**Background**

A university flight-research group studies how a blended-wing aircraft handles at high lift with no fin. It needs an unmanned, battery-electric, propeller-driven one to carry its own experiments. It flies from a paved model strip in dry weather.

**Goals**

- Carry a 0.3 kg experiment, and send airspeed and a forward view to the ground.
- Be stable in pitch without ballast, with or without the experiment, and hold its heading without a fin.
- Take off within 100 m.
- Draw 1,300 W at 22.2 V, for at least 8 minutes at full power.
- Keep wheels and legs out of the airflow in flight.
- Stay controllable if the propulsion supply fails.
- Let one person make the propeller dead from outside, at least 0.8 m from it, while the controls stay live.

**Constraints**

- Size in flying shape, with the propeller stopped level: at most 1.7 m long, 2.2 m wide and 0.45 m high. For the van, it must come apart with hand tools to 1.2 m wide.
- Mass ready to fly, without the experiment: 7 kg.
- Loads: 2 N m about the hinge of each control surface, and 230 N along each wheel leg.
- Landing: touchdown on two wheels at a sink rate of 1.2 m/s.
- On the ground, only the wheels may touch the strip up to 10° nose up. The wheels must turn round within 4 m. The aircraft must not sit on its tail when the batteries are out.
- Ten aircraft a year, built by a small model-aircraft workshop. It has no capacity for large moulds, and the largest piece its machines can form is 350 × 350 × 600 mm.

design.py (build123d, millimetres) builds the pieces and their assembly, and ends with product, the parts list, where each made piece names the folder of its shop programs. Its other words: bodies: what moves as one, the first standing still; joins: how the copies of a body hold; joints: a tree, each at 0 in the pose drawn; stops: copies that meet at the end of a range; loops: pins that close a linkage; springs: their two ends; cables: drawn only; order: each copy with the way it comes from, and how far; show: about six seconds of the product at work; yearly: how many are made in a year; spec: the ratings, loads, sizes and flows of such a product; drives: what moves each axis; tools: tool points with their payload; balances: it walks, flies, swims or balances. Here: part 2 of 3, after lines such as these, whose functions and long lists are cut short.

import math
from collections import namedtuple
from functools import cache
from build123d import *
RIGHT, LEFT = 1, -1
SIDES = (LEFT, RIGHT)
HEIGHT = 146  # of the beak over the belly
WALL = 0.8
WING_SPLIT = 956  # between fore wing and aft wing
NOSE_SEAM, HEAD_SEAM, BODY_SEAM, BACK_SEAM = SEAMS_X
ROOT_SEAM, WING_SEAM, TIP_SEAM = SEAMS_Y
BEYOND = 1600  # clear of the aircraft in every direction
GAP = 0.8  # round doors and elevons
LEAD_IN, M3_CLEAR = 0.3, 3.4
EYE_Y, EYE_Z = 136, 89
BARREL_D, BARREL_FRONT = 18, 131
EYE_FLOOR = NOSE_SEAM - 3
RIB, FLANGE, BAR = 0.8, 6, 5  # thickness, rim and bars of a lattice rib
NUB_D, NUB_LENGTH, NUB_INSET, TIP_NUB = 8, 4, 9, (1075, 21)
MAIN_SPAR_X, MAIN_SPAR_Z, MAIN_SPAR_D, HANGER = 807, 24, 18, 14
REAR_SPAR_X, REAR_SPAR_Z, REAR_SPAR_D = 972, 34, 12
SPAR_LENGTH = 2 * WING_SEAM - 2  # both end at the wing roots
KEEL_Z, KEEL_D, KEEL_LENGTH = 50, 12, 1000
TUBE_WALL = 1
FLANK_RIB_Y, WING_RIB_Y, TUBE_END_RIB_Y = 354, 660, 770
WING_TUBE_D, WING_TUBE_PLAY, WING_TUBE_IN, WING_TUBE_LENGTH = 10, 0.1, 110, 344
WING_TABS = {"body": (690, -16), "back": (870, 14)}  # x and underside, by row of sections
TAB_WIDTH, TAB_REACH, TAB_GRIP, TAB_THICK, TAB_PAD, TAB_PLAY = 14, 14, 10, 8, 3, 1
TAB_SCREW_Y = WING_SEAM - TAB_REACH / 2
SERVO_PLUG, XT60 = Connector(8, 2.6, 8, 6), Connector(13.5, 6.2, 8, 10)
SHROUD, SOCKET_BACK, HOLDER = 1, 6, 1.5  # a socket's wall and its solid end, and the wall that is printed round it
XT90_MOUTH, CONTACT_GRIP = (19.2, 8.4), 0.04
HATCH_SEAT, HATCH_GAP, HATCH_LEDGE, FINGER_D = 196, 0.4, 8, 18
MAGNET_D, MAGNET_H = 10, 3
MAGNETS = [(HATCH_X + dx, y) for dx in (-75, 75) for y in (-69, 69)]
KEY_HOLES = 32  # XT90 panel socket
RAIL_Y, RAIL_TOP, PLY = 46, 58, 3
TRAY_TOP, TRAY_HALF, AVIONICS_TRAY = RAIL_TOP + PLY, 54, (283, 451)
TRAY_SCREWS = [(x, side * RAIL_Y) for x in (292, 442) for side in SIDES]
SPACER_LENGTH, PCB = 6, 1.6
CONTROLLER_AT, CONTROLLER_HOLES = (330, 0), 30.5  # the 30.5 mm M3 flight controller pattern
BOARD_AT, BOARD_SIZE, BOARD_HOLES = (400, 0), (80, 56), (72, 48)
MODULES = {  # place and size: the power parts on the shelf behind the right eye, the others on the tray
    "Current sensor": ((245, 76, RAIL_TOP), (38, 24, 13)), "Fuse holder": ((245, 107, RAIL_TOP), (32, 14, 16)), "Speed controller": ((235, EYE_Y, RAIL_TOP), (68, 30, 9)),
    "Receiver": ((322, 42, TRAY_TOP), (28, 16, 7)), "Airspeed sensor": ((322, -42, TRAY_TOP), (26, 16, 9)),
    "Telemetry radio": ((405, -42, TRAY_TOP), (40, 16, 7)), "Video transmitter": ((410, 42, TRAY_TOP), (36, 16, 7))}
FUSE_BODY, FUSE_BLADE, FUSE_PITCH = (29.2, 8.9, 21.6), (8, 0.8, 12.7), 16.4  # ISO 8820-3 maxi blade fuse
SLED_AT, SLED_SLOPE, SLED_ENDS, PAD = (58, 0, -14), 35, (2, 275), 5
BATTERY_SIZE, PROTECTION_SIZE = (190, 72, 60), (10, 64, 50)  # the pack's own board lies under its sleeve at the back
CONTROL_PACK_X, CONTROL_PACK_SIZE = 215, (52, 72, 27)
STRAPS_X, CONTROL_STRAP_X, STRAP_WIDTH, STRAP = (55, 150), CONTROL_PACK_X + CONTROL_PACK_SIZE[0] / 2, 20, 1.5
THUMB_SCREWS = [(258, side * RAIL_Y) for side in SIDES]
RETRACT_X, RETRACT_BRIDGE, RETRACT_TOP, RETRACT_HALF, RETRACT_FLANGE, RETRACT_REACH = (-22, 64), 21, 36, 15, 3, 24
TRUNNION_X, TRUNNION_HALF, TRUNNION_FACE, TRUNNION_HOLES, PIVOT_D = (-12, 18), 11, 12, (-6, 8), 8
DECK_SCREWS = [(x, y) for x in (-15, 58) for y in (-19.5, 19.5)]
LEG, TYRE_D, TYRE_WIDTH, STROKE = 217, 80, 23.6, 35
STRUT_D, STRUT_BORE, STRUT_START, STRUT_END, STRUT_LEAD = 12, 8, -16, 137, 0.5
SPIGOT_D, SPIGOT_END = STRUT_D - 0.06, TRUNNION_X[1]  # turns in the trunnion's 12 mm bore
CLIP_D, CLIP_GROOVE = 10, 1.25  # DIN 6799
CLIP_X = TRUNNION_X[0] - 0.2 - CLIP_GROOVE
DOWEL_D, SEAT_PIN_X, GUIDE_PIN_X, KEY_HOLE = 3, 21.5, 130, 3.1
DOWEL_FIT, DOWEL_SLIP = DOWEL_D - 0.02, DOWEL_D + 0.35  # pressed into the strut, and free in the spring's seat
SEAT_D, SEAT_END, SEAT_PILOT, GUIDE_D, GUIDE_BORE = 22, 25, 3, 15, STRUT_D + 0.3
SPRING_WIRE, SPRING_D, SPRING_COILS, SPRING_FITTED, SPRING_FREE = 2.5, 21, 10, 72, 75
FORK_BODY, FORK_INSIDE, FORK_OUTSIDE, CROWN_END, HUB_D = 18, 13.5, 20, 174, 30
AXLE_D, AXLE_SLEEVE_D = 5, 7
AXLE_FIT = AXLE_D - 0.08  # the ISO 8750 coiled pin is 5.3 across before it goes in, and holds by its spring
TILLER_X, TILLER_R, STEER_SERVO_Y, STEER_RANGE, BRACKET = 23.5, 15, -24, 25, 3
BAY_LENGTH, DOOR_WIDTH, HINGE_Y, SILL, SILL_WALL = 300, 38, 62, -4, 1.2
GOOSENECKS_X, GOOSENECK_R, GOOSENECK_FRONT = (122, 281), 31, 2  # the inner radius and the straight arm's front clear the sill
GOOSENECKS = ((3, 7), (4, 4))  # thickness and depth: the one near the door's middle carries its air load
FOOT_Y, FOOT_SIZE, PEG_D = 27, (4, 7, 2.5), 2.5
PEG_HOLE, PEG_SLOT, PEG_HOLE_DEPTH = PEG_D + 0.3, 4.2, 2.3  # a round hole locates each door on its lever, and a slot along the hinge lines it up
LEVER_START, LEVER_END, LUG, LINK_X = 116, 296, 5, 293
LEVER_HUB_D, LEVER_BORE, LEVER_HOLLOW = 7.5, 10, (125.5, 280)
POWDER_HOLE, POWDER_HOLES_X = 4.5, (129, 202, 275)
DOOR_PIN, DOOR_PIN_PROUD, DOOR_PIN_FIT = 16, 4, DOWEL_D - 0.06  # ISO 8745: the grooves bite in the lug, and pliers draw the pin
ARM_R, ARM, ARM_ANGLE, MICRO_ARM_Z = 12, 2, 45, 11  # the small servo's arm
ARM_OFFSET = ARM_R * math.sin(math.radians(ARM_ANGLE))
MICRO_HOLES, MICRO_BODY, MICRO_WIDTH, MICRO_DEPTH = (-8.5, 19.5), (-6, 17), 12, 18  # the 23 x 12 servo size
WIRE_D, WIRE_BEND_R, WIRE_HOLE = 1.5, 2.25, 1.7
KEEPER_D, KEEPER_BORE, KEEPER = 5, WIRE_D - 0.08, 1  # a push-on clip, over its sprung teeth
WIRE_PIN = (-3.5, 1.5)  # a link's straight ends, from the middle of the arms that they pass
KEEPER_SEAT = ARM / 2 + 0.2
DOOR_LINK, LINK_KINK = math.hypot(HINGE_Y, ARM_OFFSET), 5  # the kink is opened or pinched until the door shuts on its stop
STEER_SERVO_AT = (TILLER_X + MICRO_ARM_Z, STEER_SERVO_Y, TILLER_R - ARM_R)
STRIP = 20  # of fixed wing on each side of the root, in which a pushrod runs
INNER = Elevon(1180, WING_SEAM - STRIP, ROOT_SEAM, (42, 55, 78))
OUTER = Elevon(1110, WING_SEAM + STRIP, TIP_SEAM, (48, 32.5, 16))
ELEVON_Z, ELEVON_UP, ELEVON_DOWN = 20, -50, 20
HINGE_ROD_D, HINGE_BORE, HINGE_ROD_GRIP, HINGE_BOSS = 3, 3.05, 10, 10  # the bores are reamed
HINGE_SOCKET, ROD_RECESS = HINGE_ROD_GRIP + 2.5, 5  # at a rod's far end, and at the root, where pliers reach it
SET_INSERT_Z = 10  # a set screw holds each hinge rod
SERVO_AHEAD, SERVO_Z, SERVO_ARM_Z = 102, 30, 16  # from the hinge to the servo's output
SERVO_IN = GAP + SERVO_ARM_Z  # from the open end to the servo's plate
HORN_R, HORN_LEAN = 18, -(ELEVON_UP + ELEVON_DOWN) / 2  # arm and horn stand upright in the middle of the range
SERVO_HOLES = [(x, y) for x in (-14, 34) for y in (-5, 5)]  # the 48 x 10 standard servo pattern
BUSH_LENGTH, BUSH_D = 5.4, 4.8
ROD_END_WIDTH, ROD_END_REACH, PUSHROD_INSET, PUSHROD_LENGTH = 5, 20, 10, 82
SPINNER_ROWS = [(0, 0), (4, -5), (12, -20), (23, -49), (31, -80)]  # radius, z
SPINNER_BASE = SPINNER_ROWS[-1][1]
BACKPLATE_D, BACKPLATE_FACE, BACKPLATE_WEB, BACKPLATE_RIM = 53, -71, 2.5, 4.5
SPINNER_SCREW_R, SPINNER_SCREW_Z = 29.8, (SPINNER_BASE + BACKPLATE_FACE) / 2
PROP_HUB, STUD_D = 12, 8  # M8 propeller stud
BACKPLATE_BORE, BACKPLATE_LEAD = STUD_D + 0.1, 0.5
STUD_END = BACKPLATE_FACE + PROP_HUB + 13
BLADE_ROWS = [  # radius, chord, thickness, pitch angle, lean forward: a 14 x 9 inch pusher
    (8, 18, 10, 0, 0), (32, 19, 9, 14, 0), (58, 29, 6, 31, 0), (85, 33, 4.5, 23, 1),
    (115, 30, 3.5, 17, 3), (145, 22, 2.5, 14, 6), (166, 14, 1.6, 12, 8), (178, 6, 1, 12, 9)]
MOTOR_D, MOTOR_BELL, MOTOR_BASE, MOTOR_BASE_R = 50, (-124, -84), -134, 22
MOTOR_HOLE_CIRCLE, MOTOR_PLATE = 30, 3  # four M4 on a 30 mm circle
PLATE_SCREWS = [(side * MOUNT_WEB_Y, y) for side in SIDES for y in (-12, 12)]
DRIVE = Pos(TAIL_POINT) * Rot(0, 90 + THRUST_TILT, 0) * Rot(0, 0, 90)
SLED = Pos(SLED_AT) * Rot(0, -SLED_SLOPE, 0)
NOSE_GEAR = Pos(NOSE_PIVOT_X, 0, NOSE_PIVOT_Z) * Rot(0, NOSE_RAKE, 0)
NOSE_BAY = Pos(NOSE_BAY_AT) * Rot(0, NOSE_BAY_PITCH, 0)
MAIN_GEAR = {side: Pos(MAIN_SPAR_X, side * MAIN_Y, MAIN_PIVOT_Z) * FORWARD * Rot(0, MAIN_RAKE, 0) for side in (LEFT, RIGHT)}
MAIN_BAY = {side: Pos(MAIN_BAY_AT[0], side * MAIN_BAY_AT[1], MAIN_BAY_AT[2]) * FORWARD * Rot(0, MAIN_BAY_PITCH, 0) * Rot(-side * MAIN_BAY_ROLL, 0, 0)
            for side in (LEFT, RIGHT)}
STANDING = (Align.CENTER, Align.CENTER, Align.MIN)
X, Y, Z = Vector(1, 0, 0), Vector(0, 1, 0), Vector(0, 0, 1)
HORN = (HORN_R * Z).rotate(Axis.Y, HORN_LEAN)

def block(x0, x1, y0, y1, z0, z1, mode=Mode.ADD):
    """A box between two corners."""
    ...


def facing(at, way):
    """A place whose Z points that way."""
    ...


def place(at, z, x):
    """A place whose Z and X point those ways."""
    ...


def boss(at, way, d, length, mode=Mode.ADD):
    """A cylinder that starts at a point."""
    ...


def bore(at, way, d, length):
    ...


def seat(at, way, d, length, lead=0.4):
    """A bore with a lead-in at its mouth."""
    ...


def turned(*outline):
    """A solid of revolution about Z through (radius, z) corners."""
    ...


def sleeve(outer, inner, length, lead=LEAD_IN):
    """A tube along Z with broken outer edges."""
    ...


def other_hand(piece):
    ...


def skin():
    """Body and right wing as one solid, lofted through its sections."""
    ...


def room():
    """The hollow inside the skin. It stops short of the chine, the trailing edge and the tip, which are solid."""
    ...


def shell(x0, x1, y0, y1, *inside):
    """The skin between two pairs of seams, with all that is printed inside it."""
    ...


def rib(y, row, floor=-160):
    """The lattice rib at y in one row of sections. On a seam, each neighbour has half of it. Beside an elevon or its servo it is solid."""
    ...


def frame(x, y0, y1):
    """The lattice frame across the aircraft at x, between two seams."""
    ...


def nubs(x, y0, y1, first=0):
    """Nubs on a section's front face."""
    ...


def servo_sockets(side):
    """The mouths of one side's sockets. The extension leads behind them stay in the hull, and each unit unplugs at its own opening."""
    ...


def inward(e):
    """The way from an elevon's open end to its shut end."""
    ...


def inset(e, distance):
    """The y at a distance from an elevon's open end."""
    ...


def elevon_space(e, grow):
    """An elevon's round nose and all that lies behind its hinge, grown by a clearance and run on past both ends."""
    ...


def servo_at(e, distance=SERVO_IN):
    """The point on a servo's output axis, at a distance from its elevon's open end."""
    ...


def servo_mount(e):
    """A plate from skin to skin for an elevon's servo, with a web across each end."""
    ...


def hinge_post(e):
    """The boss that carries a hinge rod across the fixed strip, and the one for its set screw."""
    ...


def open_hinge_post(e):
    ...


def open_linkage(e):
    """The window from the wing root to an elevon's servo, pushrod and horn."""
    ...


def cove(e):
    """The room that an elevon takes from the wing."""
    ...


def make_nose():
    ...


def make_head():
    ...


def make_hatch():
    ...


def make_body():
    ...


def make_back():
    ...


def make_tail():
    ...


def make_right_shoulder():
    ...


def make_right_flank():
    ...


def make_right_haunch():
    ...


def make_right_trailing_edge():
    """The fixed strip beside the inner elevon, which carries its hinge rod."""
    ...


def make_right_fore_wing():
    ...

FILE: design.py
@cache
def make_right_aft_wing():
    with BuildPart() as wing:
        add(shell(WING_SPLIT, BEYOND, WING_SEAM, TIP_SEAM, frame(WING_SPLIT, WING_SEAM, TIP_SEAM), *[rib(y, "aft") for y in (WING_SEAM, WING_RIB_Y, TUBE_END_RIB_Y, TIP_SEAM)],
                  servo_mount(OUTER), hinge_post(OUTER), elevon_space(OUTER, GAP + RIB)))
        add(cove(OUTER), mode=Mode.SUBTRACT)
        open_hinge_post(OUTER)
        open_linkage(OUTER)
        bore((OUTER.x + 60, WING_SEAM, ELEVON_Z + 6), Y, 24, 2)  # powder comes out here
        bore((TIP_NUB[0], TIP_SEAM, TIP_NUB[1]), -Y, NUB_D + 0.3, NUB_LENGTH)
        nubs(WING_SPLIT, WING_SEAM, TIP_SEAM)
    return wing.part


@cache
def make_right_tip():
    with BuildPart() as tip:
        add(shell(WING_SPLIT, BEYOND, TIP_SEAM, BEYOND, rib(TIP_SEAM, "aft")))
        seat((OUTER.x, TIP_SEAM, ELEVON_Z), Y, HINGE_BORE, HINGE_SOCKET)
        bore((OUTER.x + 28, TIP_SEAM, ELEVON_Z - 4), Y, 12, 2)  # powder comes out here
        with Locations(facing((TIP_NUB[0], TIP_SEAM, TIP_NUB[1]), -Y)):
            Cone(NUB_D / 2, NUB_D / 2 - 0.6, NUB_LENGTH, align=STANDING)
    return tip.part


def elevon(e, *holes):
    """A hollow flap with three ribs, the first of which carries the horn. holes let the powder out: rib, x from the hinge, z, diameter."""
    way, span, front = inward(e), abs(e.shut_y - e.open_y), e.x - max(e.nose_r) - 5
    ribs = [(GAP - 1, 1 + 2 * RIB), (span / 2, RIB), (span - GAP - RIB, RIB + 1)]
    hinge_end = Vector(e.x, inset(e, GAP), ELEVON_Z)
    with BuildPart() as inside:
        block(front, e.x, inset(e, -1), inset(e, span + 1), -80, 120)
        add(elevon_space(e, -RIB), mode=Mode.SUBTRACT)
        for start, thickness in ribs:
            block(front, BEYOND, inset(e, start), inset(e, start + thickness), -80, 120)
        for start, length in ((0, HINGE_BOSS + GAP), (span / 2 - 3, 7), (span - HINGE_BOSS - GAP, HINGE_BOSS + GAP)):
            boss((e.x, inset(e, start), ELEVON_Z), way, 8, length)
        with Locations(place(hinge_end, way, HORN)):
            block(0, HORN_R, -3, 3, 0, 8)
            boss((HORN_R, 0, 0), Z, 9, 8.5)
        for k, x, z, d in holes:
            bore((e.x + x, inset(e, ribs[k][0] - 1), z), way, d, 5)
    with BuildPart() as flap:
        add(shell(front + 2, BEYOND, *sorted((inset(e, GAP), inset(e, span - GAP))), inside.part))
        add(elevon_space(e, 0), mode=Mode.INTERSECT)
        seat(hinge_end, way, HINGE_BORE, span)
        seat((e.x, inset(e, span / 2 - 3), ELEVON_Z), way, HINGE_ROD_D + 0.3, 7)
        bore(hinge_end + HORN, way, 4, 7.5)
    return flap.part


@cache
def make_right_inner_elevon():
    return elevon(INNER, (0, 40, 19, 22), (0, -24, 24, 22), (1, 40, 21, 44), (1, 90, 14, 28), (2, 45, 19, 66), (2, 118, 13, 52), (2, -42, 20, 50))


@cache
def make_right_outer_elevon():
    return elevon(OUTER, (0, 42, 28, 28), (0, 90, 21, 22), (1, 35, 24, 16), (2, 20, 17, 8))


def make_wing_tab():
    """Glued into a wing's root; its origin is the mouth of its insert."""
    with BuildPart() as tab:
        block(-TAB_WIDTH / 2, TAB_WIDTH / 2, -TAB_REACH / 2, TAB_REACH / 2 + TAB_GRIP, 0, TAB_THICK)
        chamfer(tab.faces().sort_by(Axis.Y)[0].edges(), 1)
        bore((0, 0, 0), Z, 4, TAB_THICK)
    return tab.part


def make_left_shoulder():
    return other_hand(make_right_shoulder())


def make_left_flank():
    return other_hand(make_right_flank())


def make_left_haunch():
    return other_hand(make_right_haunch())


def make_left_trailing_edge():
    return other_hand(make_right_trailing_edge())


def make_left_fore_wing():
    return other_hand(make_right_fore_wing())


def make_left_aft_wing():
    return other_hand(make_right_aft_wing())


def make_left_tip():
    return other_hand(make_right_tip())


def make_left_inner_elevon():
    return other_hand(make_right_inner_elevon())


def make_left_outer_elevon():
    return other_hand(make_right_outer_elevon())


# ======== Bay pieces

def door(bay, side):
    """One half of a bay's skin, with a stiffener and two pads for its lever."""
    with BuildPart() as pads:
        block(4, BAY_LENGTH - 12, side * (FOOT_Y - 0.6), side * (FOOT_Y + 0.6), -30, SILL)
        for x in GOOSENECKS_X:
            block(x - 4, x + 4, side * (FOOT_Y - 4.5), side * (FOOT_Y + 4.5), -30, SILL)
        hole_x, slot_x = GOOSENECKS_X
        bore((hole_x, side * FOOT_Y, SILL), -Z, PEG_HOLE, PEG_HOLE_DEPTH)
        with BuildSketch(Plane.XY.offset(SILL)):
            with Locations((slot_x, side * FOOT_Y)):
                SlotOverall(PEG_SLOT, PEG_HOLE)
        extrude(amount=-PEG_HOLE_DEPTH, mode=Mode.SUBTRACT)
    with BuildPart() as hollow:
        add(room())
        with Locations(bay):
            block(-1, BAY_LENGTH + 1, -side, side * (DOOR_WIDTH + 1), -40, 1, Mode.INTERSECT)
        add(bay * pads.part, mode=Mode.SUBTRACT)
    with BuildPart() as leaf:
        add(skin())
        with Locations(bay):
            block(GAP, BAY_LENGTH - GAP, side * GAP / 2, side * DOOR_WIDTH, -40, 0, Mode.INTERSECT)
        add(hollow.part, mode=Mode.SUBTRACT)
    return leaf.part


@cache
def make_right_nose_door():
    return door(NOSE_BAY, RIGHT)


@cache
def make_right_inner_door():
    return door(MAIN_BAY[RIGHT], RIGHT)


@cache
def make_right_outer_door():
    return door(MAIN_BAY[RIGHT], LEFT)


def make_left_nose_door():
    return other_hand(make_right_nose_door())


def make_left_inner_door():
    return other_hand(make_right_inner_door())


def make_left_outer_door():
    return other_hand(make_right_outer_door())


@cache
def make_right_door_lever():
    """A torque tube on the hinge line with two goosenecks, which swing the door clear of the sill, and a crank."""
    first, last = (x + end * thickness / 2 for x, end, (thickness, _) in zip(GOOSENECKS_X, (-1, 1), GOOSENECKS))
    with BuildPart() as lever:
        boss((LEVER_START, 0, 0), X, LEVER_HUB_D, LEVER_END - LEVER_START)
        boss((first, 0, 0), X, LEVER_BORE + 2 * WALL, last - first)
        for x, (thickness, depth) in zip(GOOSENECKS_X, GOOSENECKS):
            back = depth - GOOSENECK_FRONT
            with BuildSketch(Plane.YZ.offset(x)) as neck:
                Circle(GOOSENECK_R + depth)
                Circle(GOOSENECK_R, mode=Mode.SUBTRACT)
                Polygon((back, SILL), (back, 50), (-50, 50), (-50, SILL), align=None, mode=Mode.INTERSECT)
                with Locations((back, 0)):
                    Rectangle(depth, GOOSENECK_R + depth / 2, align=(Align.MAX, Align.MIN))
                fillet(neck.vertices().group_by(Axis.X)[-1].sort_by(Axis.Y)[-1], back)
            extrude(amount=thickness / 2, both=True)
            with Locations((x, FOOT_Y - HINGE_Y, SILL)):
                Box(*FOOT_SIZE, align=STANDING)
            boss((x, FOOT_Y - HINGE_Y, SILL), -Z, PEG_D, 2)
        bore((LEVER_HOLLOW[0], 0, 0), X, LEVER_BORE, LEVER_HOLLOW[1] - LEVER_HOLLOW[0])
        for x in POWDER_HOLES_X:  # powder and water come out here
            bore((x, 0, 0), -Z, POWDER_HOLE, LEVER_BORE)
        with BuildSketch(Plane.YZ.offset(LINK_X)):
            SlotArc(Edge.make_line((0, 0), (ARM_OFFSET, ARM_OFFSET)), 5.6)
            with Locations((ARM_OFFSET, ARM_OFFSET)):
                Circle(WIRE_HOLE / 2, mode=Mode.SUBTRACT)
        extrude(amount=ARM / 2, both=True)
        seat((LEVER_START, 0, 0), X, DOWEL_D + 0.25, 8, 0.3)
        seat((LEVER_END, 0, 0), -X, DOWEL_D + 0.25, 8, 0.3)
    return lever.part


def make_left_door_lever():
    return other_hand(make_right_door_lever())


def wire_link(length, kink=0):
    """A wire bent to a U, with a V in the middle to set it by. Its two ends lie along Z, at x = 0 and x = length, and go straight into their arms."""
    tip, rise = WIRE_PIN[0], WIRE_PIN[1] + WIRE_BEND_R
    vee = [(length / 2 - kink, 0, rise), (length / 2, 0, rise - kink), (length / 2 + kink, 0, rise)] if kink else []
    with BuildPart() as link:
        with BuildLine() as path:
            FilletPolyline((0, 0, tip), (0, 0, rise), *vee, (length, 0, rise), (length, 0, tip), radius=WIRE_BEND_R)
        with BuildSketch(Plane.XY.offset(tip)):
            Circle(WIRE_D / 2)
        sweep(path=path.wire())
    return link.part


def make_door_link():
    return wire_link(DOOR_LINK, LINK_KINK)


def make_steering_link():
    return wire_link(-STEER_SERVO_Y)


# ======== Legs

AXLE_SLEEVE = (AXLE_SLEEVE_D, AXLE_D, 2 * FORK_INSIDE - 0.2)
LINK_BUSH = (BUSH_D, 3.1, BUSH_LENGTH)


def make_axle_sleeve():
    """The coiled pin grips in it, and the wheel runs on it."""
    return sleeve(*AXLE_SLEEVE)


def make_link_bush():
    return sleeve(*LINK_BUSH)


def make_strut():
    """A tube for all three legs. It turns in the nose trunnion; in a main one, a screw in its top hole keys it."""
    r, hollow, spigot, groove = STRUT_D / 2, STRUT_BORE / 2, SPIGOT_D / 2, CLIP_X + CLIP_GROOVE
    with BuildPart() as strut:
        add(turned((hollow, STRUT_START), (spigot - STRUT_LEAD, STRUT_START), (spigot, STRUT_START + STRUT_LEAD), (spigot, CLIP_X), (CLIP_D / 2, CLIP_X), (CLIP_D / 2, groove),
                   (spigot, groove), (spigot, SPIGOT_END), (r, SPIGOT_END), (r, STRUT_END - STRUT_LEAD), (r - STRUT_LEAD, STRUT_END), (hollow, STRUT_END)))
        bore((0, 0, TRUNNION_HOLES[0]), X, KEY_HOLE, STRUT_D)
        for z in (SEAT_PIN_X, GUIDE_PIN_X):
            bore((0, -STRUT_D, z), Y, DOWEL_FIT, 2 * STRUT_D)
    return strut.part


def make_spring_seat():
    """Bears on the trunnion, centres the spring and ends the fork's stroke."""
    with BuildPart() as ring:
        boss((SPIGOT_END, 0, 0), X, SEAT_D, SEAT_END - SPIGOT_END)
        boss((SEAT_END, 0, 0), X, GUIDE_D, SEAT_PILOT)
        seat((SPIGOT_END, 0, 0), X, STRUT_D + 0.2, SEAT_END + SEAT_PILOT)
        bore((SEAT_PIN_X, -SEAT_D, 0), Y, DOWEL_SLIP, 2 * SEAT_D)
    return ring.part


def make_tiller():
    """The nose leg's spring seat, with the arm that steers it. It is bonded as well as pinned, so that it has no play."""
    with BuildPart() as tiller:
        add(make_spring_seat())
        with BuildSketch(Plane.YZ.offset(TILLER_X)):
            Polygon((-5, SEAT_D / 2 - 2), (5, SEAT_D / 2 - 2), (2.5, TILLER_R + 1), (-2.5, TILLER_R + 1), align=None)
            with Locations((0, TILLER_R)):
                Circle(2.8)
                Circle(WIRE_HOLE / 2, mode=Mode.SUBTRACT)
        extrude(amount=ARM / 2, both=True)
    return tiller.part


def make_fork():
    """Slides on the strut against the spring. The guide pin runs in its slots, keeps it straight and stops it in flight."""
    r, shoulder = FORK_BODY / 2, SEAT_END + SPRING_FITTED
    half = [(shoulder, r), (CROWN_END - 20, r), (CROWN_END, FORK_OUTSIDE), (LEG + r, FORK_OUTSIDE), (LEG + r, FORK_INSIDE), (CROWN_END + 10, FORK_INSIDE), (CROWN_END, 7)]
    start = SEAT_END + SEAT_PILOT + STROKE
    with BuildPart() as fork:
        with BuildSketch():
            Polygon(*[(x, -y) for x, y in half], *half[::-1], align=None)
        extrude(amount=r, both=True)
        fillet(fork.edges().filter_by(Axis.Y).group_by(Axis.X)[-1], r - 0.5)
        chamfer(fork.edges().filter_by(Axis.X).group_by(Axis.X)[0], 3)
        boss((shoulder, 0, 0), X, SEAT_D, 3)
        boss((start, 0, 0), X, GUIDE_D, shoulder - start)
        seat((start, 0, 0), X, GUIDE_BORE, CROWN_END + 1 - start, 0.3)
        with BuildSketch(Plane.XZ):
            with Locations((GUIDE_PIN_X - DOWEL_D / 2, 0)):
                SlotOverall(STROKE + DOWEL_D + 1, DOWEL_D + 0.2, align=(Align.MIN, Align.CENTER))
        extrude(amount=FORK_OUTSIDE, both=True, mode=Mode.SUBTRACT)
        seat((LEG, -FORK_OUTSIDE, 0), Y, AXLE_FIT, 2 * FORK_OUTSIDE)
    return fork.part


def make_steering_bracket():
    """Screwed under the nose trunnion, it holds the steering servo beside the spring."""
    (x, y, z), foot = STEER_SERVO_AT, -TRUNNION_FACE - BRACKET
    with BuildPart() as bracket:
        with BuildSketch(Plane.XY.offset(foot)):
            Polygon((TRUNNION_X[0] + 1, -8), (x - 14, -8), (x - 4, y - 8.5), (x + 5, y - 8.5), (x + 5, 8), (TRUNNION_X[0] + 1, 8), align=None)
            with Locations(*[(hole, 0) for hole in TRUNNION_HOLES]):
                Circle(M3_CLEAR / 2, mode=Mode.SUBTRACT)
        extrude(amount=BRACKET)
        with BuildSketch(Plane.YZ.offset(x)):
            Polygon((y - 8.5, foot), (-6, foot), (-6, -TRUNNION_FACE), (y + 8.5, 0), (y + 8.5, z + 23), (y - 8.5, z + 23), align=None)
            with Locations((y, z + sum(MICRO_BODY) / 2)):
                Rectangle(MICRO_WIDTH + 0.4, MICRO_BODY[1] - MICRO_BODY[0] + 0.4, mode=Mode.SUBTRACT)
            with Locations(*[(y, z + hole) for hole in MICRO_HOLES]):
                Circle(0.85, mode=Mode.SUBTRACT)
        extrude(amount=5)
    return bracket.part


def make_wheel_hub():
    r, w, boss_w = HUB_D / 2, TYRE_WIDTH / 2, FORK_INSIDE - 0.25
    half = [(AXLE_SLEEVE_D / 2 + 0.15, boss_w), (5.75, boss_w), (5.75, 2), (r - 1.4, 2), (r - 1.4, w + 1.1), (r + 2.5, w + 1.1), (r + 2.5, w), (r, w)]
    with BuildPart() as hub:
        add(turned(*half, *[(x, -z) for x, z in half[::-1]]))
        with PolarLocations(9.5, 5):
            Cylinder(2.5, 6, mode=Mode.SUBTRACT)
    return hub.part


# ======== Propeller drive

def make_spinner():
    def cone(inset, base):
        with BuildPart() as solid:
            with BuildSketch(Plane.XZ):
                with BuildLine():
                    rows = [(0, -2 * inset), *[(r - inset, z - inset) for r, z in SPINNER_ROWS[1:-1]], (SPINNER_ROWS[-1][0] - inset, base)]
                    Spline(*rows)
                    Polyline(rows[-1], (0, base), rows[0])
                make_face()
            revolve(axis=Axis.Z)
        return solid.part

    with BuildPart() as hollow:
        add(cone(1.2, SPINNER_BASE - 1))
        block(-40, 40, -40, 40, SPINNER_BASE - 1, BACKPLATE_FACE + 2, Mode.SUBTRACT)
        boss((0, 0, SPINNER_BASE), Z, BACKPLATE_D + 0.3, BACKPLATE_FACE - SPINNER_BASE)
        boss((0, 0, BACKPLATE_FACE), Z, BACKPLATE_D - 3, 2)
    with BuildPart() as spinner:
        add(cone(0, SPINNER_BASE))
        add(hollow.part, mode=Mode.SUBTRACT)
        with BuildSketch(Plane.YZ):  # for the blade roots
            with Locations((0, SPINNER_BASE)):
                RectangleRounded(22, 2 * (BACKPLATE_FACE + PROP_HUB + 0.5 - SPINNER_BASE), 4)
        extrude(amount=40, both=True, mode=Mode.SUBTRACT)
        for side in (-1, 1):
            with Locations(facing((0, side * SPINNER_SCREW_R, SPINNER_SCREW_Z), side * Y)):
                CounterSinkHole(1.7, 3.36, 6, 90)
    return spinner.part


def make_backplate():
    r, hole = BACKPLATE_D / 2, BACKPLATE_BORE / 2
    web = BACKPLATE_FACE - BACKPLATE_WEB
    with BuildPart() as plate:
        add(turned((hole, BACKPLATE_FACE), (hole, web), (r - BACKPLATE_RIM, web), (r - BACKPLATE_RIM, SPINNER_BASE), (r, SPINNER_BASE),
                   (r, BACKPLATE_FACE - BACKPLATE_LEAD), (r - BACKPLATE_LEAD, BACKPLATE_FACE)))
        for side in (-1, 1):
            bore((0, side * r, SPINNER_SCREW_Z), -side * Y, 3, BACKPLATE_RIM + 1)  # M3
    return plate.part


MOTOR_PLATE_OUTLINE = [(34, -14), (34, 14), (31, 17), (-31, 17), (-34, 14), (-34, -14), (-31, -17), (31, -17)]
MOTOR_HOLES = [tuple(Vector(MOTOR_HOLE_CIRCLE / 2, 0).rotate(Axis.Z, 45 + 90 * k))[:2] for k in range(4)]


def make_motor_plate():
    with BuildPart() as plate:
        with BuildSketch():
            Polygon(*MOTOR_PLATE_OUTLINE, align=None)
            Circle(7, mode=Mode.SUBTRACT)
            with Locations(*MOTOR_HOLES):
                Circle(2.25, mode=Mode.SUBTRACT)
            with Locations(*PLATE_SCREWS):
                Circle(M3_CLEAR / 2, mode=Mode.SUBTRACT)
        extrude(amount=MOTOR_PLATE)
    return plate.part


# ======== Trays and board

def corners(centre, length, width):
    return [(centre[0] + a * length / 2, centre[1] + b * width / 2) for a in (-1, 1) for b in (-1, 1)]


def tray_outline(ends, nose, taper):
    """A tray, narrowed by nose over taper at its front end, with its rear corners cut."""
    half = [(ends[0], TRAY_HALF - nose), (ends[0] + taper, TRAY_HALF), (ends[1] - 4, TRAY_HALF), (ends[1], TRAY_HALF - 4)]
    return [(x, -y) for x, y in half] + half[::-1]


BOARD_POSTS = corners(CONTROLLER_AT, CONTROLLER_HOLES, CONTROLLER_HOLES) + corners(BOARD_AT, *BOARD_HOLES)
STRAP_Y = BATTERY_SIZE[1] / 2 + STRAP / 2
# Each tray: outline, screw holes, windows as (x, y, length, width).
SLED_PLAN = (tray_outline(SLED_ENDS, 20, 30), THUMB_SCREWS,
             [(x, side * STRAP_Y, STRAP_WIDTH + 2, 3) for x in (*STRAPS_X, CONTROL_STRAP_X) for side in SIDES] + [(102, 0, 60, 44), (195, 0, 50, 44)])
AVIONICS_TRAY_PLAN = (tray_outline(AVIONICS_TRAY, 4, 4), TRAY_SCREWS + BOARD_POSTS, [(*BOARD_AT, 54, 32), (*CONTROLLER_AT, 18, 18)])


def tray(outline, holes, windows):
    with BuildPart() as board:
        with BuildSketch():
            Polygon(*outline, align=None)
            with Locations(*holes):
                Circle(M3_CLEAR / 2, mode=Mode.SUBTRACT)
            for x, y, length, width in windows:
                with Locations((x, y)):
                    Rectangle(length, width, mode=Mode.SUBTRACT)
        extrude(amount=PLY)
    return board.part


def make_battery_tray():
    return tray(*SLED_PLAN)


def make_avionics_tray():
    return tray(*AVIONICS_TRAY_PLAN)

def make_gear_board():
    """Shares out the servo rail through a fuse for each unit, and runs doors and retracts in their order."""
    with BuildPart() as board:
        with BuildSketch():
            Rectangle(*BOARD_SIZE)
            with GridLocations(*BOARD_HOLES, 2, 2):
                Circle(1.6, mode=Mode.SUBTRACT)
        extrude(amount=PCB)
    return board.part


# ======== Bought units

def make_motor_stator():
    """Base, bearing tube, two ball bearings and twelve wound teeth."""
    front, back = MOTOR_BELL
    with BuildPart() as stator:
        add(turned((3.05, MOTOR_BASE), (MOTOR_BASE_R - 2, MOTOR_BASE), (MOTOR_BASE_R, MOTOR_BASE + 2), (MOTOR_BASE_R, front - 2), (9, front - 2), (9, back - 6.2), (3.05, back - 6.2),
                   (3.05, back - 11), (6.5, back - 11), (6.5, MOTOR_BASE + 6), (3.05, MOTOR_BASE + 6)))
        with Locations((0, 0, (front + back) / 2 - 2)):
            with PolarLocations(14.3, 12):
                Box(11.4, 2.6, 26)
            with PolarLocations(15.5, 12):
                Box(5.6, 5.6, 31)
            with PolarLocations(19.4, 12):
                Box(1.4, 8, 26)
        for x, y in MOTOR_HOLES:
            bore((x, y, MOTOR_BASE), Z, 4, 7)
    return stator.part


def make_motor_rotor():
    """Bell with fourteen magnets, shaft and propeller stud."""
    front, back = MOTOR_BELL
    r, flange = MOTOR_D / 2, BACKPLATE_FACE - BACKPLATE_WEB
    with BuildPart() as rotor:
        add(turned((0, MOTOR_BASE - 2), (4.5, MOTOR_BASE - 2), (4.5, MOTOR_BASE - 0.2), (3, MOTOR_BASE - 0.2), (3, back - 6), (7, back - 6), (9, back - 3), (r - 1.8, back - 3),
                   (r - 1.8, front), (r, front), (r, back - 2), (r - 2, back), (11, back), (11, flange), (STUD_D / 2, flange),
                   (STUD_D / 2, STUD_END - 1), (STUD_D / 2 - 1, STUD_END), (0, STUD_END)))
        with Locations((0, 0, (front + back) / 2 - 2)):
            with PolarLocations(22.2, 14):
                Box(2.6, 7, 27)
        with Locations((0, 0, back)):
            with PolarLocations(16.5, 6):
                Cylinder(4, 7, mode=Mode.SUBTRACT)
    return rotor.part


def make_propeller():
    middle = BACKPLATE_FACE + PROP_HUB / 2
    with BuildPart() as blade:
        for radius, chord, thick, pitch, lean in BLADE_ROWS:
            with BuildSketch(Plane.YZ.offset(radius)):
                with Locations((0, middle - lean)):
                    Ellipse(chord / 2, thick / 2, rotation=-pitch)
        loft()
    with BuildPart() as propeller:
        boss((0, 0, BACKPLATE_FACE), Z, 27, PROP_HUB)
        with PolarLocations(0, 2):
            add(blade.part)
        bore((0, 0, BACKPLATE_FACE), Z, STUD_D + 0.1, PROP_HUB)
    return propeller.part


def servo_case(body, width, depth, top, cap, tabs, tab, holes, hole_d):
    """A servo's case, with its origin under the mounting tabs on the output's axis."""
    with BuildPart() as case:
        block(*body, -width / 2, width / 2, -depth, top)
        fillet(case.edges().filter_by(Axis.Z), 1)
        block(*tabs, 1 - width / 2, width / 2 - 1, 0, tab)
        boss((0, 0, top), Z, 11.5, cap - top)
        bore((0, 0, cap), -Z, 5.1, 9)
        bore((0, 0, cap - 6), -Z, 8.2, 3)
        for x, y in holes:
            bore((x, y, 0), Z, hole_d, tab)
    return case.part


def servo_output(cap, arm_z, arm, reach, hole_d):
    """Output gear, spline and arm; reach lists the arm's holes along X."""
    with BuildPart() as output:
        add(turned((0, cap - 8.9), (4, cap - 8.9), (4, cap - 6.1), (2.5, cap - 6.1), (2.5, cap + 0.1), (3.6, cap + 0.1), (3.6, arm_z + arm / 2), (0, arm_z + arm / 2)))
        with BuildSketch(Plane.XY.offset(arm_z)):
            SlotArc(Edge.make_line((min(0, *reach), 0), (max(reach), 0)), hole_d + 3.6)
            with Locations(*[(x, 0) for x in reach]):
                Circle(hole_d / 2, mode=Mode.SUBTRACT)
        extrude(amount=arm / 2, both=True)
    return output.part


def make_elevon_servo():
    return servo_case((-10, 30), 20, 27, 9, 11, (-17.5, 37.5), 2.5, SERVO_HOLES, 3.2)


def make_elevon_servo_arm():
    return servo_output(11, SERVO_ARM_Z - 1.5, 3, [HORN_R], 3)


def make_small_servo():
    return servo_case(MICRO_BODY, MICRO_WIDTH, MICRO_DEPTH, 4, 8, (-10.7, 21.7), 2, [(x, 0) for x in MICRO_HOLES], 2.3)


def make_door_servo_arm():
    return servo_output(8, MICRO_ARM_Z, ARM, [-ARM_R, ARM_R], WIRE_HOLE)


def make_steering_servo_arm():
    return servo_output(8, MICRO_ARM_Z, ARM, [ARM_R], WIRE_HOLE)


def make_retract():
    """The case: a bridge that holds motor, lead screw, locks and end switches, two cheeks and two mounting flanges."""
    with BuildPart() as case:
        with BuildSketch(Plane.XZ):
            Polygon((RETRACT_X[0], RETRACT_BRIDGE), (RETRACT_X[0], 4), (-9, -12), (8, -12), (13, -6), (13, RETRACT_BRIDGE), align=None)
            Circle(PIVOT_D / 2 + 0.03, mode=Mode.SUBTRACT)
        extrude(amount=RETRACT_HALF, both=True)
        block(*RETRACT_X, -TRUNNION_HALF - 0.2, TRUNNION_HALF + 0.2, -20, RETRACT_BRIDGE, Mode.SUBTRACT)
        block(*RETRACT_X, -RETRACT_HALF, RETRACT_HALF, RETRACT_BRIDGE, RETRACT_TOP)
        block(*RETRACT_X, -RETRACT_REACH, RETRACT_REACH, RETRACT_TOP - RETRACT_FLANGE, RETRACT_TOP)
        for x, y in DECK_SCREWS:
            bore((x, y, RETRACT_TOP), -Z, M3_CLEAR, RETRACT_FLANGE)
    return case.part


def make_trunnion():
    with BuildPart() as trunnion:
        block(*TRUNNION_X, -TRUNNION_HALF, TRUNNION_HALF, -TRUNNION_FACE, TRUNNION_FACE)
        boss((0, -RETRACT_HALF, 0), Y, PIVOT_D, 2 * RETRACT_HALF)
        seat((TRUNNION_X[1], 0, 0), -X, STRUT_D, TRUNNION_X[1] - TRUNNION_X[0])
        for x in TRUNNION_HOLES:
            bore((x, 0, 0), -Z, 3, TRUNNION_FACE)
    return trunnion.part


def make_leg_spring():
    """A closed, ground coil at each end, and the active coils between them."""
    r, closed = (SPRING_D - SPRING_WIRE) / 2, SPRING_WIRE + 0.1
    pitch = (SPRING_FITTED - 2 * closed) / SPRING_COILS
    height = lambda turn: closed * turn + (pitch - closed) * min(max(turn - 1, 0), SPRING_COILS)
    turns = [k / 12 for k in range(12 * (SPRING_COILS + 2) + 1)]
    with BuildPart() as spring:
        with BuildLine():
            path = Spline(*[Vector(r, 0, height(turn)).rotate(Axis.Z, 360 * turn) for turn in turns])
        with BuildSketch(Plane(path @ 0, z_dir=path % 0)):
            Circle(SPRING_WIRE / 2)
        sweep(path=path, is_frenet=True)
        Box(2 * SPRING_D, 2 * SPRING_D, SPRING_FITTED, align=STANDING, mode=Mode.INTERSECT)
    return spring.part


def make_tyre():
    with BuildPart() as tyre:
        add(turned((HUB_D / 2, -TYRE_WIDTH / 2), (TYRE_D / 2, -TYRE_WIDTH / 2), (TYRE_D / 2, TYRE_WIDTH / 2), (HUB_D / 2, TYRE_WIDTH / 2)))
        fillet(tyre.edges().filter_by(GeomType.CIRCLE).group_by(SortBy.RADIUS)[-1], 10)
    return tyre.part


def make_rod_end():
    with BuildPart() as end:
        Cylinder(4.5, ROD_END_WIDTH)
        boss((3, 0, 0), X, ROD_END_WIDTH - 0.2, ROD_END_REACH - 3)
        Cylinder(BUSH_D / 2 + 0.025, ROD_END_WIDTH, mode=Mode.SUBTRACT)
        bore((ROD_END_REACH, 0, 0), -X, 3, 13)
    return end.part


def make_camera():
    r, length = BARREL_D / 2, EYE_FLOOR - BARREL_FRONT
    return turned((0, -10), (4, -10), (4, 0), (r, 0), (r, length - 0.6), (r - 0.6, length), (r - 2, length), (r - 2, length - 1.5), (0, length - 1))


def make_battery():
    with BuildPart() as pack:
        Box(*BATTERY_SIZE, align=(Align.MIN, Align.CENTER, Align.MIN))
        with Locations((BATTERY_SIZE[0], 0, BATTERY_SIZE[2] / 2)):
            Box(*PROTECTION_SIZE, align=(Align.MIN, Align.CENTER, Align.CENTER))
        fillet(pack.edges().filter_by(Axis.X), 1.5)
    return pack.part


def make_control_pack():
    with BuildPart() as pack:
        Box(*CONTROL_PACK_SIZE, align=(Align.MIN, Align.CENTER, Align.MIN))
        fillet(pack.edges().filter_by(Axis.Y), 11)
    return pack.part


def make_battery_pad():
    with BuildPart() as pad:
        Box(PAD, *BATTERY_SIZE[1:], align=(Align.MIN, Align.CENTER, Align.MIN))
    return pad.part


def strap(size):
    """A loop round a pack and the sled under it."""
    width, height = size[1], size[2] + PLY
    with BuildPart() as loop:
        with BuildSketch(Plane.YZ):
            with Locations((0, height / 2)):
                RectangleRounded(width + 2 * STRAP, height + 2 * STRAP, STRAP + 0.5)
                Rectangle(width, height, mode=Mode.SUBTRACT)
        extrude(amount=STRAP_WIDTH / 2, both=True)
    return loop.part


def module(length, width, height, *sockets):
    """A cased electronic unit with sockets (x, y, length, width) on its top."""
    with BuildPart() as unit:
        Box(length, width, height, align=STANDING)
        fillet(unit.edges().filter_by(Axis.Z), 1.5)
        for x, y, a, b in sockets:
            block(x - a / 2, x + a / 2, y - b / 2, y + b / 2, height, height + 4)
            block(x - a / 2 + 0.7, x + a / 2 - 0.7, y - b / 2 + 0.7, y + b / 2 - 0.7, height + 2, height + 4, Mode.SUBTRACT)
    return unit.part


def plain_module(name):
    return module(*MODULES[name][1], (0, 0, 9, 5))


def make_current_sensor():
    length, width, height = MODULES["Current sensor"][1]
    with BuildPart() as unit:
        add(plain_module("Current sensor"))
        with Locations((length / 2 - 4, 0, height / 2)):
            Box(8, *XT90_MOUTH, mode=Mode.SUBTRACT)
    return unit.part


def make_battery_plug():
    with BuildPart() as plug:
        Box(8, *(size + CONTACT_GRIP for size in XT90_MOUTH), align=(Align.MAX, Align.CENTER, Align.CENTER))
        block(0, 18, -11, 11, -5.5, 5.5)
    return plug.part


def make_fuse_holder():
    length, width, height = MODULES["Fuse holder"][1]
    with BuildPart() as holder:
        add(module(length, width, height))
        with Locations((0, 0, height)):
            with GridLocations(FUSE_PITCH, 0, 2, 1):
                Box(FUSE_BLADE[0] + 0.04, FUSE_BLADE[1] - 0.04, 2 * FUSE_BLADE[2] + 1, mode=Mode.SUBTRACT)
    return holder.part


def make_fuse():
    with BuildPart() as fuse:
        Box(*FUSE_BODY, align=STANDING)
        fillet(fuse.edges().filter_by(Axis.Z), 1)
        with Locations((0, 0, -FUSE_BLADE[2])):
            with GridLocations(FUSE_PITCH, 0, 2, 1):
                Box(*FUSE_BLADE, align=STANDING)
    return fuse.part


def keyed_nose(connector, grow):
    """A plug's nose, which two cut corners let in one way only."""
    with BuildPart() as nose:
        Box(connector.width + grow, connector.height + grow, connector.depth, align=(Align.CENTER, Align.CENTER, Align.MAX))
        chamfer(nose.edges().filter_by(Axis.Z).group_by(Axis.X)[-1], connector.height / 3)
    return nose.part


def plug(connector):
    with BuildPart() as body:
        add(keyed_nose(connector, CONTACT_GRIP))
        Box(connector.width + SHROUD, connector.height + SHROUD, connector.grip, align=STANDING)
    return body.part


def socket(connector):
    with BuildPart() as body:
        Box(connector.width + 2 * SHROUD, connector.height + 2 * SHROUD, connector.depth + SOCKET_BACK, align=(Align.CENTER, Align.CENTER, Align.MAX))
        add(keyed_nose(connector, 0), mode=Mode.SUBTRACT)
    return body.part


def make_speed_controller():
    with BuildPart() as unit:
        add(module(*MODULES["Speed controller"][1]))
        with Locations((9, 0, 9)):  # heat sink
            with GridLocations(0, 4, 1, 7):
                Box(36, 1.4, 14, align=STANDING)
        for y in (-7, 7):  # bus capacitors
            boss((-33, y, 12), X, 10, 14)
    return unit.part


def make_flight_controller():
    with BuildPart() as unit:
        add(module(38, 38, PCB, *[(x, y, 7, 4) for x in (-8, 0, 8) for y in (-15.5, 15.5)], *[(x, y, 4, 9) for x in (-15.5, 15.5) for y in (-5.5, 5.5)]))
        for x, y, size in ((-3, 0, 12), (8, -5, 4), (8, 4, 3)):  # processor, gyro and barometer
            block(x - size / 2, x + size / 2, y - size / 2, y + size / 2, PCB, PCB + 1.4)
        with GridLocations(CONTROLLER_HOLES, CONTROLLER_HOLES, 2, 2):
            Cylinder(1.6, 10, mode=Mode.SUBTRACT)
    return unit.part


def make_arming_socket():
    with BuildPart() as socket:
        block(-11, 11, -5.5, 5.5, -12, 9)
        block(-20, 20, -7, 7, 0, 2.5)
        Box(*XT90_MOUTH, 9, align=STANDING, mode=Mode.SUBTRACT)
        for side in (-1, 1):
            bore((side * KEY_HOLES / 2, 0, 0), Z, 3.2, 2.5)
            boss((side * 5.5, 0, -12), -Z, 5, 5)
    return socket.part


def make_arming_plug():
    with BuildPart() as plug:
        Box(*(size + CONTACT_GRIP for size in XT90_MOUTH), 9, align=STANDING)
        block(-11, 11, -5.5, 5.5, 9, 18)
        with BuildSketch(Plane.XZ):
            with Locations((0, 18)):
                Circle(9)
                Circle(4.5, mode=Mode.SUBTRACT)
                Rectangle(20, 10, align=(Align.CENTER, Align.MIN), mode=Mode.INTERSECT)
        extrude(amount=2.5, both=True)
    return plug.part


# ======== Standard parts

def socket_screw(d, length, head_d, head, key):
    with BuildPart() as screw:
        add(turned((0, -length), (0.38 * d, -length), (d / 2, 0.12 * d - length), (d / 2, 0), (head_d / 2, 0), (head_d / 2, 0.9 * head), (0.45 * head_d, head), (0, head)))
        with BuildSketch(Plane.XY.offset(head)):
            RegularPolygon(key / 2, 6, major_radius=False)
        extrude(amount=-0.55 * head, mode=Mode.SUBTRACT)
    return screw.part


@cache
def cap_screw(d, length):
    """ISO 4762."""
    head_d, key = {3: (5.5, 2.5), 4: (7, 3)}[d]
    return socket_screw(d, length, head_d, d, key)


def countersunk_screw(length):
    """ISO 10642 M3."""
    with BuildPart() as screw:
        add(turned((0, -length), (1.2, -length), (1.5, 0.3 - length), (1.5, -1.86), (3.36, 0), (0, 0)))
        with BuildSketch():
            RegularPolygon(1, 6, major_radius=False)
        extrude(amount=-1.3, mode=Mode.SUBTRACT)
    return screw.part


@cache
def tapping_screw(d, length):
    head_r, head = 0.95 * d, 0.83 * d
    with BuildPart() as screw:
        add(turned((0, -length), (0.1 * d, -length), (d / 2, 0.8 * d - length), (d / 2, 0), (head_r, 0), (head_r, 0.58 * head), (0.66 * head_r, head), (0, head)))
        with Locations((0, 0, head)):
            with PolarLocations(0, 2, angular_range=180):
                Box(d, d / 5, head, mode=Mode.SUBTRACT)
    return screw.part


@cache
def hexagon_nut(d, across, height, collar=0):
    with BuildPart() as nut:
        with BuildSketch():
            RegularPolygon(across / 2, 6, major_radius=False)
        extrude(amount=height)
        if collar:
            boss((0, 0, height), Z, 0.94 * across, collar)
        bore((0, 0, 0), Z, d, height + collar)
    return nut.part


@cache
def rod(d, length, lead=0.3):
    return turned((0, 0), (d / 2 - lead, 0), (d / 2, lead), (d / 2, length - lead), (d / 2 - lead, length), (0, length))


def make_pushrod():
    return turned((0, 0), (1.5, 0), (1.5, -PUSHROD_LENGTH), (0, -PUSHROD_LENGTH))


def make_set_screw():
    """ISO 4026 M3 x 8."""
    with BuildPart() as screw:
        add(turned((0, -8), (1.15, -8), (1.5, -7.65), (1.5, 0), (0, 0)))
        with BuildSketch():
            RegularPolygon(0.75, 6, major_radius=False)
        extrude(amount=-2, mode=Mode.SUBTRACT)
    return screw.part


def make_thumb_screw():
    """DIN 464 M3 x 8."""
    return turned((0, -8), (1.15, -8), (1.5, -7.65), (1.5, 0), (3, 0), (3, 5), (6, 5), (6, 7.5), (0, 7.5))


def make_insert():
    return turned((1.5, -6), (2, -6), (2, 0), (1.5, 0))


def make_clip():
    with BuildPart() as clip:
        with BuildSketch():
            Circle(10)
            Circle(CLIP_D / 2, mode=Mode.SUBTRACT)
            Polygon((0, -4.2), (11, -4.4), (11, 4.4), (0, 4.2), align=None, mode=Mode.SUBTRACT)
        extrude(amount=1.2)
    return clip.part


# ======== Places

FLYING = Pos(0, 0, HEIGHT)
GEARS = [FLYING * gear for gear in (NOSE_GEAR, MAIN_GEAR[LEFT], MAIN_GEAR[RIGHT])]
BAYS = [FLYING * bay for bay in (NOSE_BAY, MAIN_BAY[LEFT], MAIN_BAY[RIGHT])]
NOSE, SHAFT, SLOPE = GEARS[0], FLYING * DRIVE, FLYING * SLED
DOOR_SERVO_WAYS = (1, -1, 1)  # the side to which each door servo's case lies
ELEVONS = [(e, side) for side in SIDES for e in (INNER, OUTER)]
TABS = [(x, side * TAB_SCREW_Y, z) for side in SIDES for x, z in WING_TABS.values()]
SOCKETS = {(side, name): FLYING * at for side in SIDES for name, at in servo_sockets(side).items()}
STEERING_PINS = [Vector(TILLER_X, y, TILLER_R) for y in (STEER_SERVO_Y, 0)]
BOARD_TOP = TRAY_TOP + SPACER_LENGTH + PCB


def spot(unit, *at):
    """A point of a unit, in the product's frame."""
    return list((unit * Pos(*at)).position)


def way(unit, direction):
    """A direction of a unit, in the product's frame."""
    return list((unit * Pos(direction)).position - unit.position)


def on_side(side, point):
    """A point of the right side, on either."""
    return Vector(point.X, side * point.Y, point.Z)


def arm_pin(side):
    """Where a door's link goes into the servo's arm, and into the door's crank."""
    return Vector(LINK_X, side * ARM_OFFSET, (1 + side) * ARM_OFFSET), Vector(LINK_X, side * (HINGE_Y + ARM_OFFSET), ARM_OFFSET)


def pushrod_pins(e, side, distance=GAP - BUSH_LENGTH / 2):
    """The pins on the servo's arm and on the elevon's horn, at a distance from the elevon's open end."""
    return [on_side(side, pivot + HORN) for pivot in (servo_at(e, distance), Vector(e.x, inset(e, distance), ELEVON_Z))]


def pushrod_way(e, side):
    front, back = pushrod_pins(e, side)
    return (back - front).normalized()


def on_pushrod(e, side, distance, heading):
    return FLYING * facing(pushrod_pins(e, side)[0] + distance * pushrod_way(e, side), heading * pushrod_way(e, side))


def open_way(e, side):
    """The way toward an elevon's open end, in which its servo's output points."""
    return -side * inward(e)


def hinge_rod(e):
    """From just inside the wing root to its grip beyond the elevon's shut end."""
    return rod(HINGE_ROD_D, abs(e.shut_y - WING_SEAM) + HINGE_ROD_GRIP - 1)


def home(name):
    return FLYING * Pos(MODULES[name][0])


if __name__ == "__main__":
    retract, trunnion, strut, fork, leg_spring, spring_seat = make_retract(), make_trunnion(), make_strut(), make_fork(), make_leg_spring(), make_spring_seat()
    wheel_hub, tyre, axle_sleeve, clip = make_wheel_hub(), make_tyre(), make_axle_sleeve(), make_clip()
    right_lever, left_lever, door_link = make_right_door_lever(), make_left_door_lever(), make_door_link()
    small_servo, door_arm, elevon_servo, elevon_arm = make_small_servo(), make_door_servo_arm(), make_elevon_servo(), make_elevon_servo_arm()
    insert, rod_end, link_bush, pushrod, camera = make_insert(), make_rod_end(), make_link_bush(), make_pushrod(), make_camera()
    wing_tab, set_screw, thumb_screw, key_socket, loop_key = make_wing_tab(), make_set_screw(), make_thumb_screw(), make_arming_socket(), make_arming_plug()
    servo_plug, servo_socket, battery_strap = plug(SERVO_PLUG), socket(SERVO_PLUG), strap(BATTERY_SIZE)
    wing_tube, keeper = sleeve(WING_TUBE_D, WING_TUBE_D - 2 * TUBE_WALL, WING_TUBE_LENGTH, 0.7), sleeve(KEEPER_D, KEEPER_BORE, KEEPER)
    spring_pin, spacer = sleeve(AXLE_D, 3.2, 2 * FORK_OUTSIDE), sleeve(5, 3.2, SPACER_LENGTH, 0.1)
    magnet, m3_nut, m3_lock_nut = rod(MAGNET_D, MAGNET_H, 0.2), hexagon_nut(3, 5.5, 2.4), hexagon_nut(3, 5.5, 2.4, 1.6)

    assembly = Compound(children=[
        FLYING * make_nose(),  # Nose-1
        FLYING * make_head(),  # Head-1
        FLYING * make_body(),  # Body-1
        FLYING * make_back(),  # Back-1
        FLYING * make_tail(),  # Tail-1
        FLYING * make_hatch(),  # Hatch-1
        FLYING * make_left_shoulder(),  # Left shoulder-1
        FLYING * make_right_shoulder(),  # Right shoulder-1
        FLYING * make_left_flank(),  # Left flank-1
        FLYING * make_right_flank(),  # Right flank-1
        FLYING * make_left_haunch(),  # Left haunch-1
        FLYING * make_right_haunch(),  # Right haunch-1
        FLYING * make_left_trailing_edge(),  # Left trailing edge-1
        FLYING * make_right_trailing_edge(),  # Right trailing edge-1
        FLYING * make_left_fore_wing(),  # Left fore wing-1
        FLYING * make_right_fore_wing(),  # Right fore wing-1
        FLYING * make_left_aft_wing(),  # Left aft wing-1
        FLYING * make_right_aft_wing(),  # Right aft wing-1
        FLYING * make_left_tip(),  # Left tip-1
        FLYING * make_right_tip(),  # Right tip-1
        FLYING * facing((MAIN_SPAR_X, -SPAR_LENGTH / 2, MAIN_SPAR_Z), Y) * sleeve(MAIN_SPAR_D, MAIN_SPAR_D - 2 * TUBE_WALL, SPAR_LENGTH),  # Main spar-1
        FLYING * facing((REAR_SPAR_X, -SPAR_LENGTH / 2, REAR_SPAR_Z), Y) * sleeve(REAR_SPAR_D, WING_TUBE_D + WING_TUBE_PLAY, SPAR_LENGTH),  # Rear spar-1
        *[FLYING * facing((REAR_SPAR_X, s * (WING_SEAM - WING_TUBE_IN), REAR_SPAR_Z), s * Y) * wing_tube for s in SIDES],  # Wing tube
        FLYING * facing((NOSE_SEAM + 1, 0, KEEL_Z), X) * sleeve(KEEL_D, KEEL_D - 2 * TUBE_WALL, KEEL_LENGTH),  # Keel-1
        *[FLYING * Pos(x, y, HATCH_SEAT - MAGNET_H) * magnet for x, y in MAGNETS],  # Seat magnet
        *[FLYING * Pos(x, y, HATCH_SEAT) * magnet for x, y in MAGNETS],  # Hatch magnet
        *[FLYING * facing((EYE_FLOOR, s * EYE_Y, EYE_Z), -X) * camera for s in SIDES],  # Camera
        *[FLYING * facing((NOSE_SEAM, s * EYE_Y, EYE_Z), X) * hexagon_nut(8, 13, 4) for s in SIDES],  # Camera nut
        *[FLYING * place(at, Z, math.copysign(1, at[1]) * X) * wing_tab for at in TABS],  # Wing tab
        *[FLYING * facing(at, -Z) * insert for at in TABS],  # Tab insert
        *[FLYING * facing((x, y, z - TAB_PAD), -Z) * cap_screw(3, 8) for x, y, z in TABS],  # Wing screw
        *[at * servo_socket for at in SOCKETS.values()],  # Servo socket
        *[at * servo_plug for at in SOCKETS.values()],  # Servo plug

        FLYING * make_left_inner_elevon(),  # Left inner elevon-1
        FLYING * make_left_outer_elevon(),  # Left outer elevon-1
        FLYING * make_right_inner_elevon(),  # Right inner elevon-1
        FLYING * make_right_outer_elevon(),  # Right outer elevon-1
        *[FLYING * facing((INNER.x, s * inset(INNER, 1 - STRIP), ELEVON_Z), -s * Y) * hinge_rod(INNER) for s in SIDES],  # Inner hinge rod
        *[FLYING * facing((OUTER.x, s * inset(OUTER, 1 - STRIP), ELEVON_Z), s * Y) * hinge_rod(OUTER) for s in SIDES],  # Outer hinge rod
        *[FLYING * facing((e.x, s * inset(e, -STRIP / 2), SET_INSERT_Z), -Z) * insert for e, s in ELEVONS],  # Hinge insert
        *[FLYING * facing((e.x, s * inset(e, -STRIP / 2), ELEVON_Z - HINGE_ROD_D / 2 - 8), -Z) * set_screw for e, s in ELEVONS],  # Hinge set screw
        *[FLYING * place(on_side(s, servo_at(e)), open_way(e, s), X) * elevon_servo for e, s in ELEVONS],  # Elevon servo
        *[FLYING * place(on_side(s, servo_at(e)), open_way(e, s), HORN) * elevon_arm for e, s in ELEVONS],  # Elevon servo arm
        *[FLYING * facing(on_side(s, servo_at(e, SERVO_IN - 2.5)) + Vector(x, 0, z), open_way(e, s)) * tapping_screw(2.9, 9.5) for e, s in ELEVONS for x, z in SERVO_HOLES],  # Elevon servo screw
        *[on_pushrod(e, s, PUSHROD_INSET, -1) * pushrod for e, s in ELEVONS],  # Pushrod
        *[FLYING * place(pin, Y, end * pushrod_way(e, s)) * rod_end for e, s in ELEVONS for pin, end in zip(pushrod_pins(e, s), (1, -1))],  # Rod end
        *[on_pushrod(e, s, ROD_END_REACH, 1) * m3_nut for e, s in ELEVONS],  # Jam nut
        *[FLYING * facing(pin, open_way(e, s)) * link_bush for e, s in ELEVONS for pin in pushrod_pins(e, s, GAP)],  # Link bush
        *[FLYING * facing(pushrod_pins(e, s, GAP - BUSH_LENGTH)[0], open_way(e, s)) * cap_screw(3, 10) for e, s in ELEVONS],  # Arm screw
        *[FLYING * facing(pushrod_pins(e, s, GAP - BUSH_LENGTH)[1], open_way(e, s)) * cap_screw(3, 10) for e, s in ELEVONS],  # Horn screw
        *[FLYING * facing(pushrod_pins(e, s, GAP)[1], open_way(e, s)) * insert for e, s in ELEVONS],  # Horn insert

        *[g * retract for g in GEARS],  # Retract
        *[g * trunnion for g in GEARS],  # Trunnion
        *[g * facing((x, y, RETRACT_TOP), -Z) * insert for g in GEARS for x, y in DECK_SCREWS],  # Deck insert
        *[g * facing((x, y, RETRACT_TOP - RETRACT_FLANGE), -Z) * cap_screw(3, 8) for g in GEARS for x, y in DECK_SCREWS],  # Deck screw
        *[g * place((0, 0, 0), X, -Z) * strut for g in GEARS],  # Strut
        *[g * place((CLIP_X, 0, 0), X, Z) * clip for g in GEARS],  # Strut clip
        *[g * facing((TRUNNION_HOLES[0], 0, -TRUNNION_FACE), -Z) * cap_screw(3, 10) for g in GEARS[1:]],  # Strut screw
        *[g * spring_seat for g in GEARS[1:]],  # Spring seat
        *[g * facing((SEAT_PIN_X, -10, 0), Y) * rod(DOWEL_D, 20) for g in GEARS],  # Seat pin
        *[g * facing((SEAT_END, 0, 0), X) * leg_spring for g in GEARS],  # Leg spring
        *[g * fork for g in GEARS],  # Fork
        *[g * facing((GUIDE_PIN_X, -FORK_BODY / 2, 0), Y) * rod(DOWEL_D, FORK_BODY) for g in GEARS],  # Guide pin
        *[g * facing((LEG, 0, 0), Y) * wheel_hub for g in GEARS],  # Wheel hub
        *[g * facing((LEG, 0, 0), Y) * tyre for g in GEARS],  # Tyre
        *[g * facing((LEG, -AXLE_SLEEVE[2] / 2, 0), Y) * axle_sleeve for g in GEARS],  # Axle sleeve
        *[g * facing((LEG, -FORK_OUTSIDE, 0), Y) * spring_pin for g in GEARS],  # Spring pin
        NOSE * make_tiller(),  # Tiller-1
        NOSE * make_steering_bracket(),  # Steering bracket-1
        *[NOSE * facing((x, 0, -TRUNNION_FACE - BRACKET), -Z) * cap_screw(3, 8) for x in TRUNNION_HOLES],  # Bracket screw
        NOSE * place(STEER_SERVO_AT, -X, Z) * small_servo,  # Steering servo-1
        NOSE * place(STEER_SERVO_AT, -X, Z) * make_steering_servo_arm(),  # Steering servo arm-1
        *[NOSE * facing(Vector(STEER_SERVO_AT) + Vector(-2, 0, z), -X) * tapping_screw(2.2, 6.5) for z in MICRO_HOLES],  # Steering servo screw
        NOSE * place(STEERING_PINS[0], -X, Y) * make_steering_link(),  # Steering link-1
        *[NOSE * facing(at + KEEPER_SEAT * X, X) * keeper for at in STEERING_PINS],  # Steering keeper

        FLYING * make_left_nose_door(),  # Left nose door-1
        FLYING * make_right_nose_door(),  # Right nose door-1
        FLYING * make_left_inner_door(),  # Left inner door-1
        FLYING * make_left_outer_door(),  # Left outer door-1
        FLYING * make_right_inner_door(),  # Right inner door-1
        FLYING * make_right_outer_door(),  # Right outer door-1
        *[b * Pos(0, -HINGE_Y, 0) * left_lever for b in BAYS],  # Left door lever
        *[b * Pos(0, HINGE_Y, 0) * right_lever for b in BAYS],  # Right door lever
        *[b * facing((LEVER_START - 0.3 - LUG - DOOR_PIN_PROUD, s * HINGE_Y, 0), X) * rod(DOWEL_D, DOOR_PIN) for b in BAYS for s in SIDES],  # First door pin
        *[b * facing((LEVER_END + 0.3 + LUG + DOOR_PIN_PROUD, s * HINGE_Y, 0), -X) * rod(DOWEL_D, DOOR_PIN) for b in BAYS for s in SIDES],  # Second door pin
